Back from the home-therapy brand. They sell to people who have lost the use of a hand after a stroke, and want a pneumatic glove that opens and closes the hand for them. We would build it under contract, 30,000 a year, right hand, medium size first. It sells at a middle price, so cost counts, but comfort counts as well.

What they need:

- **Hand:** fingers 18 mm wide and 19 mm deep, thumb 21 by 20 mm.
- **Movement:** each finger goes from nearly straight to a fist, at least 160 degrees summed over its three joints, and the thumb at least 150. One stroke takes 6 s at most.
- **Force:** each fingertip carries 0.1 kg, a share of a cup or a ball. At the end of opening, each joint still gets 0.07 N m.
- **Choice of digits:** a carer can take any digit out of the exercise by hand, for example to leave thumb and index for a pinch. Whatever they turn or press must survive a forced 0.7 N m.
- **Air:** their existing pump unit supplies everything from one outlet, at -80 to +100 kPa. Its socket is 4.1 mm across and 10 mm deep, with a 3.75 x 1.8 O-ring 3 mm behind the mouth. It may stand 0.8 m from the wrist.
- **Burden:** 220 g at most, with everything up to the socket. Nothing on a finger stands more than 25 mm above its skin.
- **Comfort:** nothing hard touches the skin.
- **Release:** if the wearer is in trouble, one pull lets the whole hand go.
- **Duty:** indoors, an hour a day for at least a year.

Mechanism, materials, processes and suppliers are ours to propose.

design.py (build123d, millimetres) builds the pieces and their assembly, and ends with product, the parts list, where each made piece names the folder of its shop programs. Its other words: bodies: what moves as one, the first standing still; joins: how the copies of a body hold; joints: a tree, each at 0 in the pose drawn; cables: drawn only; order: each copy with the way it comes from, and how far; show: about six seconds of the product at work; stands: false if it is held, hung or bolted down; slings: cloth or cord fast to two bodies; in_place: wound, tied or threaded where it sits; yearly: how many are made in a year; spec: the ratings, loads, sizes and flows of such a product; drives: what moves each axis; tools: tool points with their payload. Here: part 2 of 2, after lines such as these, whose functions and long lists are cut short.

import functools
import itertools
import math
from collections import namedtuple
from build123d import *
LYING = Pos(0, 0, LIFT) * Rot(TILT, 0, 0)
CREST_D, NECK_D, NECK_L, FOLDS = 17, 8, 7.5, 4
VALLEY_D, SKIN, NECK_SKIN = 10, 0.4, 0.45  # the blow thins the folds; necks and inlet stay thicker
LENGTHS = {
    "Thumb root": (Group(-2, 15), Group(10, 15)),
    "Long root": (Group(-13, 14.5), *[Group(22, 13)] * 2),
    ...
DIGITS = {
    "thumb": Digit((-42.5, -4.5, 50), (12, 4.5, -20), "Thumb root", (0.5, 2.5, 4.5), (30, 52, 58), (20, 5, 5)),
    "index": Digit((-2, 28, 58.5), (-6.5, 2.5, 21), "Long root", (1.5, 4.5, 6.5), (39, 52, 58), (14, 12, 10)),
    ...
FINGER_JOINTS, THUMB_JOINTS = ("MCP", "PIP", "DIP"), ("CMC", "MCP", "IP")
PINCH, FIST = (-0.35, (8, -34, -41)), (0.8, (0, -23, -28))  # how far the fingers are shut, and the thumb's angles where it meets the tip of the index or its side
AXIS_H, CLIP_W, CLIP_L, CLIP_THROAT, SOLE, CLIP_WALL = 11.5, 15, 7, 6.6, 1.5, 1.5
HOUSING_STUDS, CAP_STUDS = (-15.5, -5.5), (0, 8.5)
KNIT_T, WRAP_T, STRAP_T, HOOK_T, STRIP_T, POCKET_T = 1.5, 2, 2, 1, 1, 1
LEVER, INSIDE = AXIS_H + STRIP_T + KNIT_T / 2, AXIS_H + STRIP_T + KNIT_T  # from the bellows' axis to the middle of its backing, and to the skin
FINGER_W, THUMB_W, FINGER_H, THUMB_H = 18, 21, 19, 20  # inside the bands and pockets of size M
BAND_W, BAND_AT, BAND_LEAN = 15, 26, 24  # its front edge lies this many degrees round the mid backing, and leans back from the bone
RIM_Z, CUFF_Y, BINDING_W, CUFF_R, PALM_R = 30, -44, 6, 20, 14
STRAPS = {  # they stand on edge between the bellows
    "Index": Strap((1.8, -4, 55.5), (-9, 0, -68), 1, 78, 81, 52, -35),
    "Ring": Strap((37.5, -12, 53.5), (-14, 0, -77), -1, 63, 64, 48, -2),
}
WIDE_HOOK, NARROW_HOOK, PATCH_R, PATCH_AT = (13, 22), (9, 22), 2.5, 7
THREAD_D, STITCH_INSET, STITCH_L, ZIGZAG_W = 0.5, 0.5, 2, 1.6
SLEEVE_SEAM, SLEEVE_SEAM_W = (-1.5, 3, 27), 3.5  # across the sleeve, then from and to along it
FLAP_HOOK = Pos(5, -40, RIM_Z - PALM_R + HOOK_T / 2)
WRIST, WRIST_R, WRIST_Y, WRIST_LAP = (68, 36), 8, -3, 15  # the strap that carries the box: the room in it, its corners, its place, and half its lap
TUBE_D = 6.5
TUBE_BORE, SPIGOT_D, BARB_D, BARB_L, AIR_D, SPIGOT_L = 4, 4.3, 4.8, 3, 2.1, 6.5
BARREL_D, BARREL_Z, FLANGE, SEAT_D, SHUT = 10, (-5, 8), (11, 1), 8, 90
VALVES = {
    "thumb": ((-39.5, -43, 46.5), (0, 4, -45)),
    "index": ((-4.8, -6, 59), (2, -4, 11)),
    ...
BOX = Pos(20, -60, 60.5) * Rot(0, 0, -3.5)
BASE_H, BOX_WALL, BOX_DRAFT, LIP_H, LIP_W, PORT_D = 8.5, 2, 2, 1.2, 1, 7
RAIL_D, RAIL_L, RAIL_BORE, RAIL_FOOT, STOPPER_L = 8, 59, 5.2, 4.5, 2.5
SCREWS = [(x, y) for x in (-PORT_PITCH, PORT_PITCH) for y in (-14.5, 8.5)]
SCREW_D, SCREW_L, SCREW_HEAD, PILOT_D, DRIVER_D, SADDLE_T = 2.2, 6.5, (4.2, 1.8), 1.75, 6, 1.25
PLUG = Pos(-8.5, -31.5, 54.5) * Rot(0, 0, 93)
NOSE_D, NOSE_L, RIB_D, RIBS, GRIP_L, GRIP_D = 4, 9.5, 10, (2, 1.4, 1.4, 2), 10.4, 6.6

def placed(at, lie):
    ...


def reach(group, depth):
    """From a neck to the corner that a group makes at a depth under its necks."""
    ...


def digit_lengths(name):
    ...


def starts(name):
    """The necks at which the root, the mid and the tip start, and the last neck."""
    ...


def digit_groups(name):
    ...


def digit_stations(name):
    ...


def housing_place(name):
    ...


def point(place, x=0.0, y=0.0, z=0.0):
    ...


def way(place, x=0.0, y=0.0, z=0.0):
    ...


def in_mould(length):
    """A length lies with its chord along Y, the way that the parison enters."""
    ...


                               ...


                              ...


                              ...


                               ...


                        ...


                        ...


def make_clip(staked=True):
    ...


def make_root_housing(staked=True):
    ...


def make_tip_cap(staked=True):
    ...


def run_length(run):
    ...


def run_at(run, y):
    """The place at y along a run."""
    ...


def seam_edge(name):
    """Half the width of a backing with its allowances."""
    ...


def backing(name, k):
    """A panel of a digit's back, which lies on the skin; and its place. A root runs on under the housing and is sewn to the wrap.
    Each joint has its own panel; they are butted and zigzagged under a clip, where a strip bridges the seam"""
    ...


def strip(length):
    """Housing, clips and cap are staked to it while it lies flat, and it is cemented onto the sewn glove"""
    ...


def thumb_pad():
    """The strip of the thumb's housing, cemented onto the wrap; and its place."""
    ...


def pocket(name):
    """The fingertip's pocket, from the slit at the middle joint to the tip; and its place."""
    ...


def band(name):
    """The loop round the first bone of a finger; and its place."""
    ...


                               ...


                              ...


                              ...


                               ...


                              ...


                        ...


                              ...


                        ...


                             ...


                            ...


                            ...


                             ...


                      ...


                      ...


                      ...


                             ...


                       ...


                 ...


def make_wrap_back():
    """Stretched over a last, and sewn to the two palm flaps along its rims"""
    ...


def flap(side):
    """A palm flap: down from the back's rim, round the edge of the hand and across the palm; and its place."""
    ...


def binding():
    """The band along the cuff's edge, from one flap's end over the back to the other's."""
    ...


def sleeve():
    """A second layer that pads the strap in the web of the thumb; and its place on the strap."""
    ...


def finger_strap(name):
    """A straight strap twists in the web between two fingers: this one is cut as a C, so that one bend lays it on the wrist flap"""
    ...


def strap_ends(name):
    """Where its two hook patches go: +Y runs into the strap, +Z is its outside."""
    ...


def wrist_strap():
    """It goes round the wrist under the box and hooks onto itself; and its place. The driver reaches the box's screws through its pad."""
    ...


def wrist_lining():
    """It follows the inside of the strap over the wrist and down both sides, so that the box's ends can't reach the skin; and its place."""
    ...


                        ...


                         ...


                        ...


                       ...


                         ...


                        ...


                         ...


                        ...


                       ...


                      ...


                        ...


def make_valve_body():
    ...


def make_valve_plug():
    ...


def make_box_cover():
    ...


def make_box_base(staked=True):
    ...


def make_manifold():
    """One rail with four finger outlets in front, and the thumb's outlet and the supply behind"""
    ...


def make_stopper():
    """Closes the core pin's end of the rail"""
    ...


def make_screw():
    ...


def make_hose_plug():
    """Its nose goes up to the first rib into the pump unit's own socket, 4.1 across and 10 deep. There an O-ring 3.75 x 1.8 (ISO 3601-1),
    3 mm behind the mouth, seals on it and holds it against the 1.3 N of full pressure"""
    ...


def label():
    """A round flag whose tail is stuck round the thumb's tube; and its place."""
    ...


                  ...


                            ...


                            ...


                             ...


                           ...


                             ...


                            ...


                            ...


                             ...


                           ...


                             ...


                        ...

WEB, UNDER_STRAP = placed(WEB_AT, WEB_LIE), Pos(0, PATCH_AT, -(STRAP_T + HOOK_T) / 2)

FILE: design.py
WRIST_END = wrist_strap()[1] * Pos(WRIST_Y, WRIST_LAP - PATCH_AT - NARROW_HOOK[1] / 2, 0)


@functools.cache
def fittings(name):
    """The pieces of a digit by kind and number from the root, each with its name and its place."""
    necks, lengths, thumb = digit_stations(name), digit_lengths(name), name == "thumb"
    cuts = ("Thumb root", "Thumb mid", "Thumb tip") if thumb else lengths
    holds = [("Root housing", housing_place(name)), *[("Clip", neck) for neck in necks[1:-1]], ("Tip cap", necks[-1])]
    kinds = {"bellows": [(f"{length} bellows", necks[k] * in_mould(length).inverse()) for length, k in zip(lengths, starts(name))],
             "strip": [(f"{length} strip", necks[k] * strip(length)[1]) for length, k in zip(lengths, starts(name))],
             "backing": [(f"{cut} backing", backing(name, k)[1]) for k, cut in enumerate(cuts)],
             "band": [] if thumb else [("Band", band(name)[1])], "pocket": [(f"{cuts[2]} pocket", pocket(name)[1])], "holder": holds,
             "valve": [(piece, placed(*VALVES[name])) for piece in ("Valve body", "Valve plug")]}
    return {(kind, k): fitting for kind, row in kinds.items() for k, fitting in enumerate(row)}


def alike(piece):
    """Where a piece is used: digit, kind and number."""
    return [(name, *role) for name in DIGITS for role, (other, _) in fittings(name).items() if other == piece]


def on_digits(piece, shape):
    return [LYING * fittings(name)[kind, k][1] * shape for name, kind, k in alike(piece)]


if __name__ == "__main__":
    screw, wide_hook, narrow_hook = make_screw(), make_wide_hook(), make_narrow_hook()
    assembly = Compound(children=[
        LYING * make_wrap_back(),  # Wrap back-1
        LYING * flap(0)[1] * make_thenar_flap(),  # Thenar flap-1
        LYING * flap(1)[1] * make_wrist_flap(),  # Wrist flap-1
        LYING * binding()[1] * make_cuff_binding(),  # Cuff binding-1
        LYING * wrist_strap()[1] * make_wrist_strap(),  # Wrist strap-1
        LYING * wrist_lining()[1] * make_wrist_lining(),  # Wrist lining-1
        LYING * thumb_pad()[1] * make_thumb_pad(),  # Thumb pad-1
        LYING * WEB * make_thumb_strap(),  # Thumb strap-1
        LYING * WEB * sleeve()[1] * make_strap_sleeve(),  # Strap sleeve-1
        LYING * finger_strap("Index")[1] * make_index_strap(),  # Index strap-1
        LYING * finger_strap("Ring")[1] * make_ring_strap(),  # Ring strap-1
        LYING * WEB * UNDER_STRAP * wide_hook,  # Wide hook-1
        LYING * FLAP_HOOK * wide_hook,  # Wide hook-2
        *[LYING * end * UNDER_STRAP * narrow_hook for end in (*strap_ends("Index"), *strap_ends("Ring"), WRIST_END)],  # Narrow hook
        *on_digits("Thumb root bellows", make_thumb_root_bellows()),  # Thumb root bellows
        *on_digits("Long root bellows", make_long_root_bellows()),  # Long root bellows
        *on_digits("Ring root bellows", make_ring_root_bellows()),  # Ring root bellows
        *on_digits("Short root bellows", make_short_root_bellows()),  # Short root bellows
        *on_digits("Mid bellows", make_mid_bellows()),  # Mid bellows
        *on_digits("Tip bellows", make_tip_bellows()),  # Tip bellows
        *on_digits("Thumb root strip", make_thumb_root_strip()),  # Thumb root strip
        *on_digits("Long root strip", make_long_root_strip()),  # Long root strip
        *on_digits("Ring root strip", make_ring_root_strip()),  # Ring root strip
        *on_digits("Short root strip", make_short_root_strip()),  # Short root strip
        *on_digits("Mid strip", make_mid_strip()),  # Mid strip
        *on_digits("Tip strip", make_tip_strip()),  # Tip strip
        *on_digits("Thumb root backing", make_thumb_root_backing()),  # Thumb root backing
        *on_digits("Long root backing", make_long_root_backing()),  # Long root backing
        *on_digits("Ring root backing", make_ring_root_backing()),  # Ring root backing
        *on_digits("Short root backing", make_short_root_backing()),  # Short root backing
        *on_digits("Thumb mid backing", make_thumb_mid_backing()),  # Thumb mid backing
        *on_digits("Mid backing", make_mid_backing()),  # Mid backing
        *on_digits("Thumb tip backing", make_thumb_tip_backing()),  # Thumb tip backing
        *on_digits("Tip backing", make_tip_backing()),  # Tip backing
        *on_digits("Thumb tip pocket", make_thumb_tip_pocket()),  # Thumb tip pocket
        *on_digits("Tip pocket", make_tip_pocket()),  # Tip pocket
        *on_digits("Band", make_band()),  # Band
        *on_digits("Root housing", make_root_housing()),  # Root housing
        *on_digits("Clip", make_clip()),  # Clip
        *on_digits("Tip cap", make_tip_cap()),  # Tip cap
        *on_digits("Valve body", make_valve_body()),  # Valve body
        *on_digits("Valve plug", make_valve_plug()),  # Valve plug
        LYING * BOX * make_box_base(),  # Box base-1
        LYING * BOX * make_box_cover(),  # Box cover-1
        LYING * BOX * make_manifold(),  # Manifold-1
        LYING * BOX * Pos(RAIL_L / 2, 0, 0) * Rot(0, 90, 0) * make_stopper(),  # Stopper-1
        *[LYING * BOX * Pos(x, y, -BOX_WALL) * Rot(180, 0, 0) * screw for x, y in SCREWS],  # Screw
        LYING * make_thumb_feed_tube(),  # Thumb feed tube-1
        LYING * make_index_feed_tube(),  # Index feed tube-1
        LYING * make_middle_feed_tube(),  # Middle feed tube-1
        LYING * make_ring_feed_tube(),  # Ring feed tube-1
        LYING * make_little_feed_tube(),  # Little feed tube-1
        LYING * make_thumb_link_tube(),  # Thumb link tube-1
        LYING * make_index_link_tube(),  # Index link tube-1
        LYING * make_middle_link_tube(),  # Middle link tube-1
        LYING * make_ring_link_tube(),  # Ring link tube-1
        LYING * make_little_link_tube(),  # Little link tube-1
        LYING * make_supply_hose(),  # Supply hose-1
        LYING * PLUG * make_hose_plug(),  # Hose plug-1
        LYING * label()[1] * make_label(),  # Label-1
    ])


# ---- The product
BLUE, THREAD_BLUE, BLACK_CLOTH, BLACK, WHITE = "#1428d2 fabric", "#2c56c8 fabric", "#141416 fabric", "#26272b plastic", "#f2f2ea plastic"
THREAD_BLACK = "#2a2a2e fabric"
VACUUM, PRESSURE = 0.08, 0.1  # N/mm2 from the pump unit
FOLD_AREA = math.pi * ((CREST_D + VALLEY_D) / 4 - SKIN) ** 2  # the air's mean section, 127 mm2: 10 N of pull, 12.7 N of push
FOLD_RATE = 2.1
STOPCOCK = "one-way stopcock with two 4 mm barbs and a winged plug, 2 bar"
TUBES = [f"{name.capitalize()} {kind} tube" for name in DIGITS for kind in ("feed", "link")]


def made(names, material, finish, **more):
    return {name: {"folder": name.lower().replace(" ", "_"), "material": material, "finish": finish, **more} for name in names}


def named(kind, *numbers):
    """The different pieces of a kind."""
    return list(dict.fromkeys(fittings(name)[kind, k][0] for k in numbers for name in DIGITS))


def copy(name, kind, k=0):
    piece = fittings(name)[kind, k][0]
    return f"{piece}-{alike(piece).index((name, kind, k)) + 1}"


def copies(name, kind):
    return [copy(name, *role) for role in fittings(name) if role[0] == kind]


def holders(name):
    """What holds each neck of a bellows, from root to tip."""
    return copies(name, "holder")


def knuckles(name):
    return [f"{name} {joint}" for joint in (THUMB_JOINTS if name == "thumb" else FINGER_JOINTS)]


def links(name):
    return ["hand", *[f"{name} {bone}" for bone in ("proximal", "middle", "distal")]]


def link_of(name, neck):
    return links(name)[sum(neck > knuckle for knuckle in DIGITS[name].knuckles)]


def digit_bodies(name):
    """Each length of bellows and each panel of cloth stands on the link that it moves."""
    bodies = {link: [copy(name, kind, k) for kind in ("bellows", "strip", "backing")] for k, link in enumerate(links(name)[1:])}
    bodies[f"{name} plug"] = [copy(name, "valve", 1)]
    bodies[links(name)[-1]].append(copy(name, "pocket"))
    bodies[links(name)[1]] += copies(name, "band")
    for k, holder in list(enumerate(holders(name)))[math.ceil(DIGITS[name].knuckles[0]):]:
        bodies[link_of(name, k)].append(holder)
    return bodies


def digit_joins(name):
    held, title, body = holders(name), name.capitalize(), copy(name, "valve")
    backings, strips, lengths = (copies(name, kind) for kind in ("backing", "strip", "bellows"))
    joins = [[backings[0], "Wrap back-1", "sew"], *[[loop, panel, "sew"] for loop in copies(name, "band") for panel in backings[:2]],
             *[[copy(name, "pocket"), panel, "sew"] for panel in backings[1:]],
             [f"{title} link tube-1", lengths[0], "press"], [held[0], f"{title} link tube-1", "snap"], [f"{title} link tube-1", body, "press"],
             [f"{title} feed tube-1", body, "press"], [f"{title} feed tube-1", "Manifold-1", "press"]]
    for k, (first, last) in enumerate(itertools.pairwise(starts(name))):
        joins += [[held[n], "Thumb pad-1" if (name, n) == ("thumb", 0) else strips[k], "stake"] for n in range(first + bool(k), last + 1)]
        joins += [[holder, lengths[k], "snap"] for holder in held[first:last + 1]] + [[strips[k], panel, "glue"] for panel in backings[k:k + 2]]
    return joins + [[row[k - 1], row[k], how] for k in (1, 2) for row, how in ((lengths, "weld"), (backings, "sew"), (strips, "sew"))]


def digit_joints(name):
    d, joints = DIGITS[name], []
    for k, knuckle in enumerate(knuckles(name)):
        n, share = divmod(d.knuckles[k], 1)
        neck, group, holder = LYING * digit_stations(name)[int(n)], digit_groups(name)[int(n)], LYING * fittings(name)["holder", int(n)][1]
        joints.append({"name": knuckle, "type": "hinge", "on": links(name)[k], "moves": links(name)[k + 1], "at": point(neck, 0, 2 * share * reach(group, LEVER), -LEVER),
                       "axis": way(holder, x=-1), "range": [-d.opens[k], d.closes[k]], "flexes": copy(name, "bellows", k)})
    valve = LYING * placed(*VALVES[name])
    return joints + [{"name": f"{name} valve", "type": "hinge", "on": "hand", "moves": f"{name} plug", "at": valve.position, "axis": way(valve, z=-1), "range": [0, SHUT],
                      "holds_by": [copy(name, "valve", 0), copy(name, "valve", 1)]}]


def drive(name, k):
    """A length of bellows pushing on the clip behind it. Rated is what the vacuum has left with the joint fully open, peak what the pressure gives at rest."""
    d = DIGITS[name]
    shut = LEVER * math.radians(d.opens[k]) / (FOLDS * len(LENGTHS[digit_lengths(name)[k]]))
    return {"joint": knuckles(name)[k], "by": [holders(name)[int(d.knuckles[k])], copy(name, "bellows", k)],
            "rated": round((VACUUM * FOLD_AREA - FOLD_RATE * shut) * LEVER / 1000, 3), "peak": round(PRESSURE * FOLD_AREA * LEVER / 1000, 3), "speed": 40}


def stall_steps(name):
    """A digit's cloth is sewn together, and to the wrap, before anything stiff is on it."""
    root = LYING * digit_stations(name)[0]
    steps = [{"put": [copy(name, "backing", 0)]}, *[{"put": [panel], "from": way(root, x=1), "travel": 30} for panel in copies(name, "backing")[1:]],
             *[{"put": [pouch], "from": way(root, x=1), "travel": 35} for kind in ("band", "pocket") for pouch in copies(name, kind)]]
    return [{"group": f"{name} stall", "steps": steps}, {"put": [f"@{name} stall"], "from": way(LYING, -1, 0, 0.5), "travel": 110}]


def bellows_steps(name):
    """The holders are staked to the strip, the welded and leak-tested bellows is snapped in from the side with its tube, and the whole is cemented onto the glove."""
    held, necks, thumb = holders(name), [LYING * s for s in digit_stations(name)], name == "thumb"
    welded = [{"put": [copy(name, "bellows", 0)]}, *[{"put": [copy(name, "bellows", k)], "from": way(necks[starts(name)[k]], y=1), "travel": 10} for k in (1, 2)]]
    steps = [{"put": [copy(name, "strip", 0)]}, *[{"put": [panel], "from": way(necks[0], x=1), "travel": 30} for panel in copies(name, "strip")[1:]],
             *[{"put": [holder], "from": way(neck, z=1), "travel": 25} for holder, neck in list(zip(held, necks))[thumb:]],
             {"group": f"{name} bellows", "steps": [*welded, {"put": [f"{name.capitalize()} link tube-1"], "from": way(necks[0], y=-1), "travel": 10}]},
             {"put": [f"@{name} bellows"], "from": way(necks[0], x=1), "travel": 25}]
    if thumb:
        housing = LYING * housing_place(name)
        steps += [{"group": "thumb housing", "steps": [{"put": ["Thumb pad-1"]}, {"put": [held[0]], "from": way(housing, z=1), "travel": 25}]},
                  {"put": ["@thumb housing"], "from": way(housing, x=-1), "travel": 25}]
    return [{"group": name, "steps": steps}, {"put": [f"@{name}"], "from": way(necks[0], 0, 1, 0.3), "travel": 110}]


def hand(shut, names=DIGITS):
    """The joints' values with the digits straight (-1), at rest (0) or at the end of their range (1)."""
    return {knuckle: shut * (d.closes if shut > 0 else d.opens)[k] for name, d in DIGITS.items() if name in names for k, knuckle in enumerate(knuckles(name))}


def grip(shut, thumb, names=DIGITS):
    """The fingers so far shut, and the thumb at the angles where the index stops it."""
    return hand(shut, names) | dict(zip(knuckles("thumb"), thumb))


def thread(points, finish=THREAD_BLUE):
    """A line of stitches through points given as body and place; it runs along +Y of each place."""
    return {"d": THREAD_D, "finish": finish, "through": [[body, place.position, way(place, y=1)] for body, place in points]}


def box_stitch(strap, width, length):
    """Round a hook patch, on the outside of its strap."""
    middle = LYING * strap * Pos(0, PATCH_AT + length / 2, (STRAP_T + THREAD_D) / 2)
    sides = [(middle * Rot(0, 0, 90 * k), *(width, length)[::(-1) ** k]) for k in range(4)]
    points = [("hand", side * Pos(across / 2 - STITCH_INSET, end * (along / 2 - PATCH_R), 0)) for side, across, along in sides for end in (-1, 1)]
    return thread(points + points[:1])


def zigzag(panel, place, x, start, end, finish=THREAD_BLUE, width=ZIGZAG_W):
    """On the outside of a panel, along its run from start to end."""
    stops = [LYING * place * run_at(panel.run, start + k * STITCH_L) for k in range(round((end - start) / STITCH_L) + 1)]
    return thread([("hand", stop * Pos(x + (-1) ** k * width / 2, 0, (panel.t + THREAD_D) / 2)) for k, stop in enumerate(stops)], finish)


def cover_stitch():
    """The sleeve's seam: two straight rows and a thread that crosses between them."""
    (panel, place), (x, *span) = sleeve(), SLEEVE_SEAM
    return [zigzag(panel, WEB * place, x + side * SLEEVE_SEAM_W / 2, *span, width=0 if side else SLEEVE_SEAM_W) for side in (-1, 0, 1)]


def rim_stitch(name):
    """Round the front rim of a band."""
    (pouch, place), slope, radius = band(name), math.tan(math.radians(BAND_LEAN)), FINGER_W / 2 + POCKET_T + THREAD_D / 2
    (y, z, _), count, points = pouch.floor[0], round(math.pi * radius / STITCH_L), []
    bone = LYING * place * Pos(0, 0, z - y * slope) * Rot(BAND_LEAN, 0, 0) * Pos(0, -STITCH_INSET, FINGER_W / 2)
    for n in range(count + 1):
        rim = (FINGER_W / 2 - radius * math.sin(math.pi * n / count)) * slope
        points.append((links(name)[1], bone * Rot(0, 180 * n / count - 90, 0) * Pos(0, rim - n % 2 * ZIGZAG_W, -radius) * Rot(0, 0, 90)))
    return thread(points)


def overlock(name, side):
    """Along one edge of the backing, through the allowances of band and pocket, and on to the middle of its round end."""
    across, stops = side * (seam_edge(name) - STITCH_INSET - ZIGZAG_W / 2), []
    for k in (1, 2):
        (panel, place), (first, last) = backing(name, k), starts(name)[k:k + 2]
        end = run_length(panel.run) - seam_edge(name) * (k == 2)
        count = round(end / STITCH_L)
        for y in (end * n / count for n in range(count)):
            stops.append((link_of(name, first + (last - first) * y / panel.run[0][0]), place * run_at(panel.run, y)))
    count = round(seam_edge(name) * math.pi / 2 / STITCH_L)
    stops += [(links(name)[-1], place * run_at(panel.run, end) * Rot(0, 0, side * 90 * n / count)) for n in range(count + 1)]
    return thread([(link, LYING * stop * Pos(across + side * (-1) ** n * ZIGZAG_W / 2, 0, (KNIT_T + THREAD_D) / 2)) for n, (link, stop) in enumerate(stops)])


IDLE = ("middle valve", "ring valve", "little valve")
UP, DOWN, FORWARD = way(LYING, z=1), way(LYING, z=-1), way(LYING, y=1)

product = {
    "name": "Pneumatic hand rehabilitation glove",
    "yearly": 30000,
    "pieces": {
        **made(named("bellows", 0, 1, 2), "TPU", "#121214 plastic", flexible=True),  # 95 Shore A
        # All cloth is stretch neoprene, knit-faced on the digits and straps and loop-faced on the wrap. The hooks are nylon tape
        **made([*named("backing", 0), *named("strip", 0), "Thumb pad", "Wrap back", "Thenar flap", "Wrist flap", "Cuff binding", "Wrist strap", "Wrist lining", "Wide hook", "Narrow hook"],
               "fabric", BLACK_CLOTH),
        **made([*named("backing", 1, 2), *named("strip", 1, 2), *named("pocket", 0), "Band", "Thumb strap", "Strap sleeve", "Index strap", "Ring strap"], "fabric", BLUE),
        **made(["Root housing", "Clip", "Tip cap", "Box base"], "ABS", BLACK, set=True),
        **made(["Box cover", "Manifold", "Stopper"], "ABS", BLACK),
        **made(["Hose plug"], "acetal (POM)", WHITE),
        **made(["Label"], "PET", WHITE, flexible=True),
        "Valve body": {"bought": STOPCOCK, "material": "PC", "finish": "clear"},
        "Valve plug": {"bought": STOPCOCK, "material": "HDPE", "finish": WHITE},
        **{name: {"bought": f"rubber air tube {TUBE_D} x {TUBE_BORE}, cut to length", "material": "rubber", "finish": "black rubber"} for name in (*TUBES, "Supply hose")},
        "Screw": {"bought": f"TAPPING {SCREW_D}x{SCREW_L}"},
    },
    "bodies": {"hand": ["Wrap back-1"], **{body: copies for name in DIGITS for body, copies in digit_bodies(name).items()}},
    "joins": [
        *[[piece, "Wrap back-1", "sew"] for piece in ("Thenar flap-1", "Wrist flap-1", "Cuff binding-1", "Wrist strap-1")],
        *[[piece, "Cuff binding-1", "sew"] for piece in ("Thenar flap-1", "Wrist flap-1", "Wrist strap-1")],
        ["Wide hook-2", "Wrist flap-1", "sew"], ["Narrow hook-5", "Wrist strap-1", "sew"],
        ["Thumb strap-1", "Thenar flap-1", "sew"], ["Strap sleeve-1", "Thumb strap-1", "sew"], ["Wide hook-1", "Thumb strap-1", "sew"],
        *[[f"Narrow hook-{2 * n + k}", f"{name} strap-1", "sew"] for n, name in enumerate(STRAPS) for k in (1, 2)],
        ["Narrow hook-2", "Wrist flap-1", "sew"], ["Narrow hook-4", "Wrist flap-1", "sew"],
        ["Box base-1", "Wrist strap-1", "stake"], ["Wrist lining-1", "Wrist strap-1", "glue"], ["Thumb pad-1", "Wrap back-1", "glue"],
        ["Stopper-1", "Manifold-1", "glue"], ["Label-1", "Thumb feed tube-1", "glue"],
        ["Supply hose-1", "Manifold-1", "press"], ["Supply hose-1", "Hose plug-1", "press"],
        *[join for name in DIGITS for join in digit_joins(name)],
    ],
    "joints": [joint for name in DIGITS for joint in digit_joints(name)],
    "slings": [[cloth, *links(name)[k:k + 2]] for name in DIGITS for k, cloth in (*enumerate(copies(name, "backing")), *enumerate(copies(name, "strip")), (2, copy(name, "pocket")))],
    "drives": [drive(name, k) for name in DIGITS for k in range(3)],  # the three of a digit share one air space, and all five digits one supply
    "tools": [{"on": holders(name)[-1], "at": point(LYING * digit_stations(name)[-1], 0, CAP_STUDS[1], -AXIS_H), "payload_kg": 0.1} for name in DIGITS],  # a cup or a ball, estimated
    # Supply: the pump unit is a cabinet of its own, and the glove has no wires. Its one rail is air at -80 to +100 kPa:
    # hose plug, supply hose, manifold, then for each digit a feed tube, a stopcock, a link tube and the bellows.
    # Pulling the plug vents every digit whose stopcock is open. The strings below are the sewing thread that shows.
    "cables": [
        box_stitch(WEB, *WIDE_HOOK), *[box_stitch(end, *NARROW_HOOK) for name in STRAPS for end in strap_ends(name)],
        *cover_stitch(),
        zigzag(*binding(), BINDING_W - ZIGZAG_W, STITCH_L, run_length(binding()[0].run[:3]), THREAD_BLACK),
        *[overlock(name, side) for name in DIGITS for side in (-1, 1)], *[rim_stitch(name) for name in DIGITS if copies(name, "band")],
    ],
    "order": [
        {"put": ["Wrap back-1"]},
        *[{"put": [piece], "from": DOWN, "travel": 30} for piece in ("Thenar flap-1", "Wide hook-2", "Wrist flap-1")],
        {"put": ["Cuff binding-1"], "from": -FORWARD, "travel": 15},
        {"group": "wrist strap", "steps": [{"put": ["Wrist strap-1"]}, {"put": ["Narrow hook-5"], "from": way(LYING * BOX, y=-1), "travel": 20}]},
        {"put": ["@wrist strap"], "from": -FORWARD, "travel": 30},
        *[step for name in reversed(DIGITS) for step in stall_steps(name)],
        {"group": "thumb strap", "steps": [{"put": ["Thumb strap-1"]}, {"put": ["Strap sleeve-1"], "from": FORWARD + UP, "travel": 30}, {"put": ["Wide hook-1"], "from": DOWN, "travel": 10}]},
        {"put": ["@thumb strap"], "in_place": "threaded"},  # the glove is now sewn, and nothing stiff is on it yet
        *[step for name in reversed(DIGITS) for step in bellows_steps(name)],
        *[step for n, name in enumerate(STRAPS) for step in (
            {"group": f"{name} strap", "steps": [{"put": [f"{name} strap-1"]}, *[{"put": [f"Narrow hook-{2 * n + k}"], "from": way(LYING * end, z=-1), "travel": 10} for k, end in enumerate(strap_ends(name), 1)]]},
            {"put": [f"@{name} strap"], "in_place": "threaded"})],
        *[{"put": copies(name, "valve"), "from": way(LYING * placed(*VALVES[name]), y=-1), "travel": 12} for name in DIGITS],
        {"put": ["Box base-1"], "from": UP, "travel": 20},  # its studs lie behind the cuff, where the staking tip reaches them with the wrist strap open
        {"group": "manifold", "steps": [{"put": ["Manifold-1"]}, {"put": ["Stopper-1"], "from": way(LYING * BOX, x=1), "travel": 10}]},
        {"put": ["@manifold"], "from": UP, "travel": 20},
        *[{"put": [f"{piece}-1"], "in_place": "threaded"} for piece in (*TUBES[::2], "Supply hose")],
        {"put": ["Box cover-1"], "from": UP, "travel": 20},
        {"put": [f"Screw-{n + 1}" for n in range(len(SCREWS))], "from": DOWN, "travel": 16},
        {"put": ["Wrist lining-1"], "from": DOWN, "travel": 10},
        {"put": ["Hose plug-1"], "from": way(LYING * PLUG, y=1), "travel": 8},
        {"put": ["Label-1"], "in_place": "wound"},
    ],
    "show": [
        {"move": hand(-1), "seconds": 1.5},
        {"move": grip(*FIST), "seconds": 1.9},
        {"move": hand(-1), "seconds": 1.9},
        {"move": dict.fromkeys(IDLE, SHUT), "seconds": 0.4},
        {"move": grip(*PINCH, ["index"]), "seconds": 1.2},
        {"move": hand(-1), "seconds": 1.2},
        {"move": dict.fromkeys(IDLE, 0), "seconds": 0.4},
        {"move": hand(0), "seconds": 1.5},
    ],
    "stands": False,
    "spec": {
        "grams": 177,
        "loads": [{"joint": "index valve", "newton_metres": 0.7}, *[{"in": piece, "bar": PRESSURE * 10} for piece in ("Manifold-1", copy("middle", "bellows", 1))]],
        "flows": [{"of": "air", "bar": PRESSURE * 10, "in": point(LYING * PLUG, y=GRIP_L + NOSE_L - 1), "out": point(LYING * digit_stations(name)[-1]),
                   "open": {f"{name} valve": 0}, "shut": {f"{name} valve": SHUT}, "bore": 2} for name in DIGITS],
    },
}
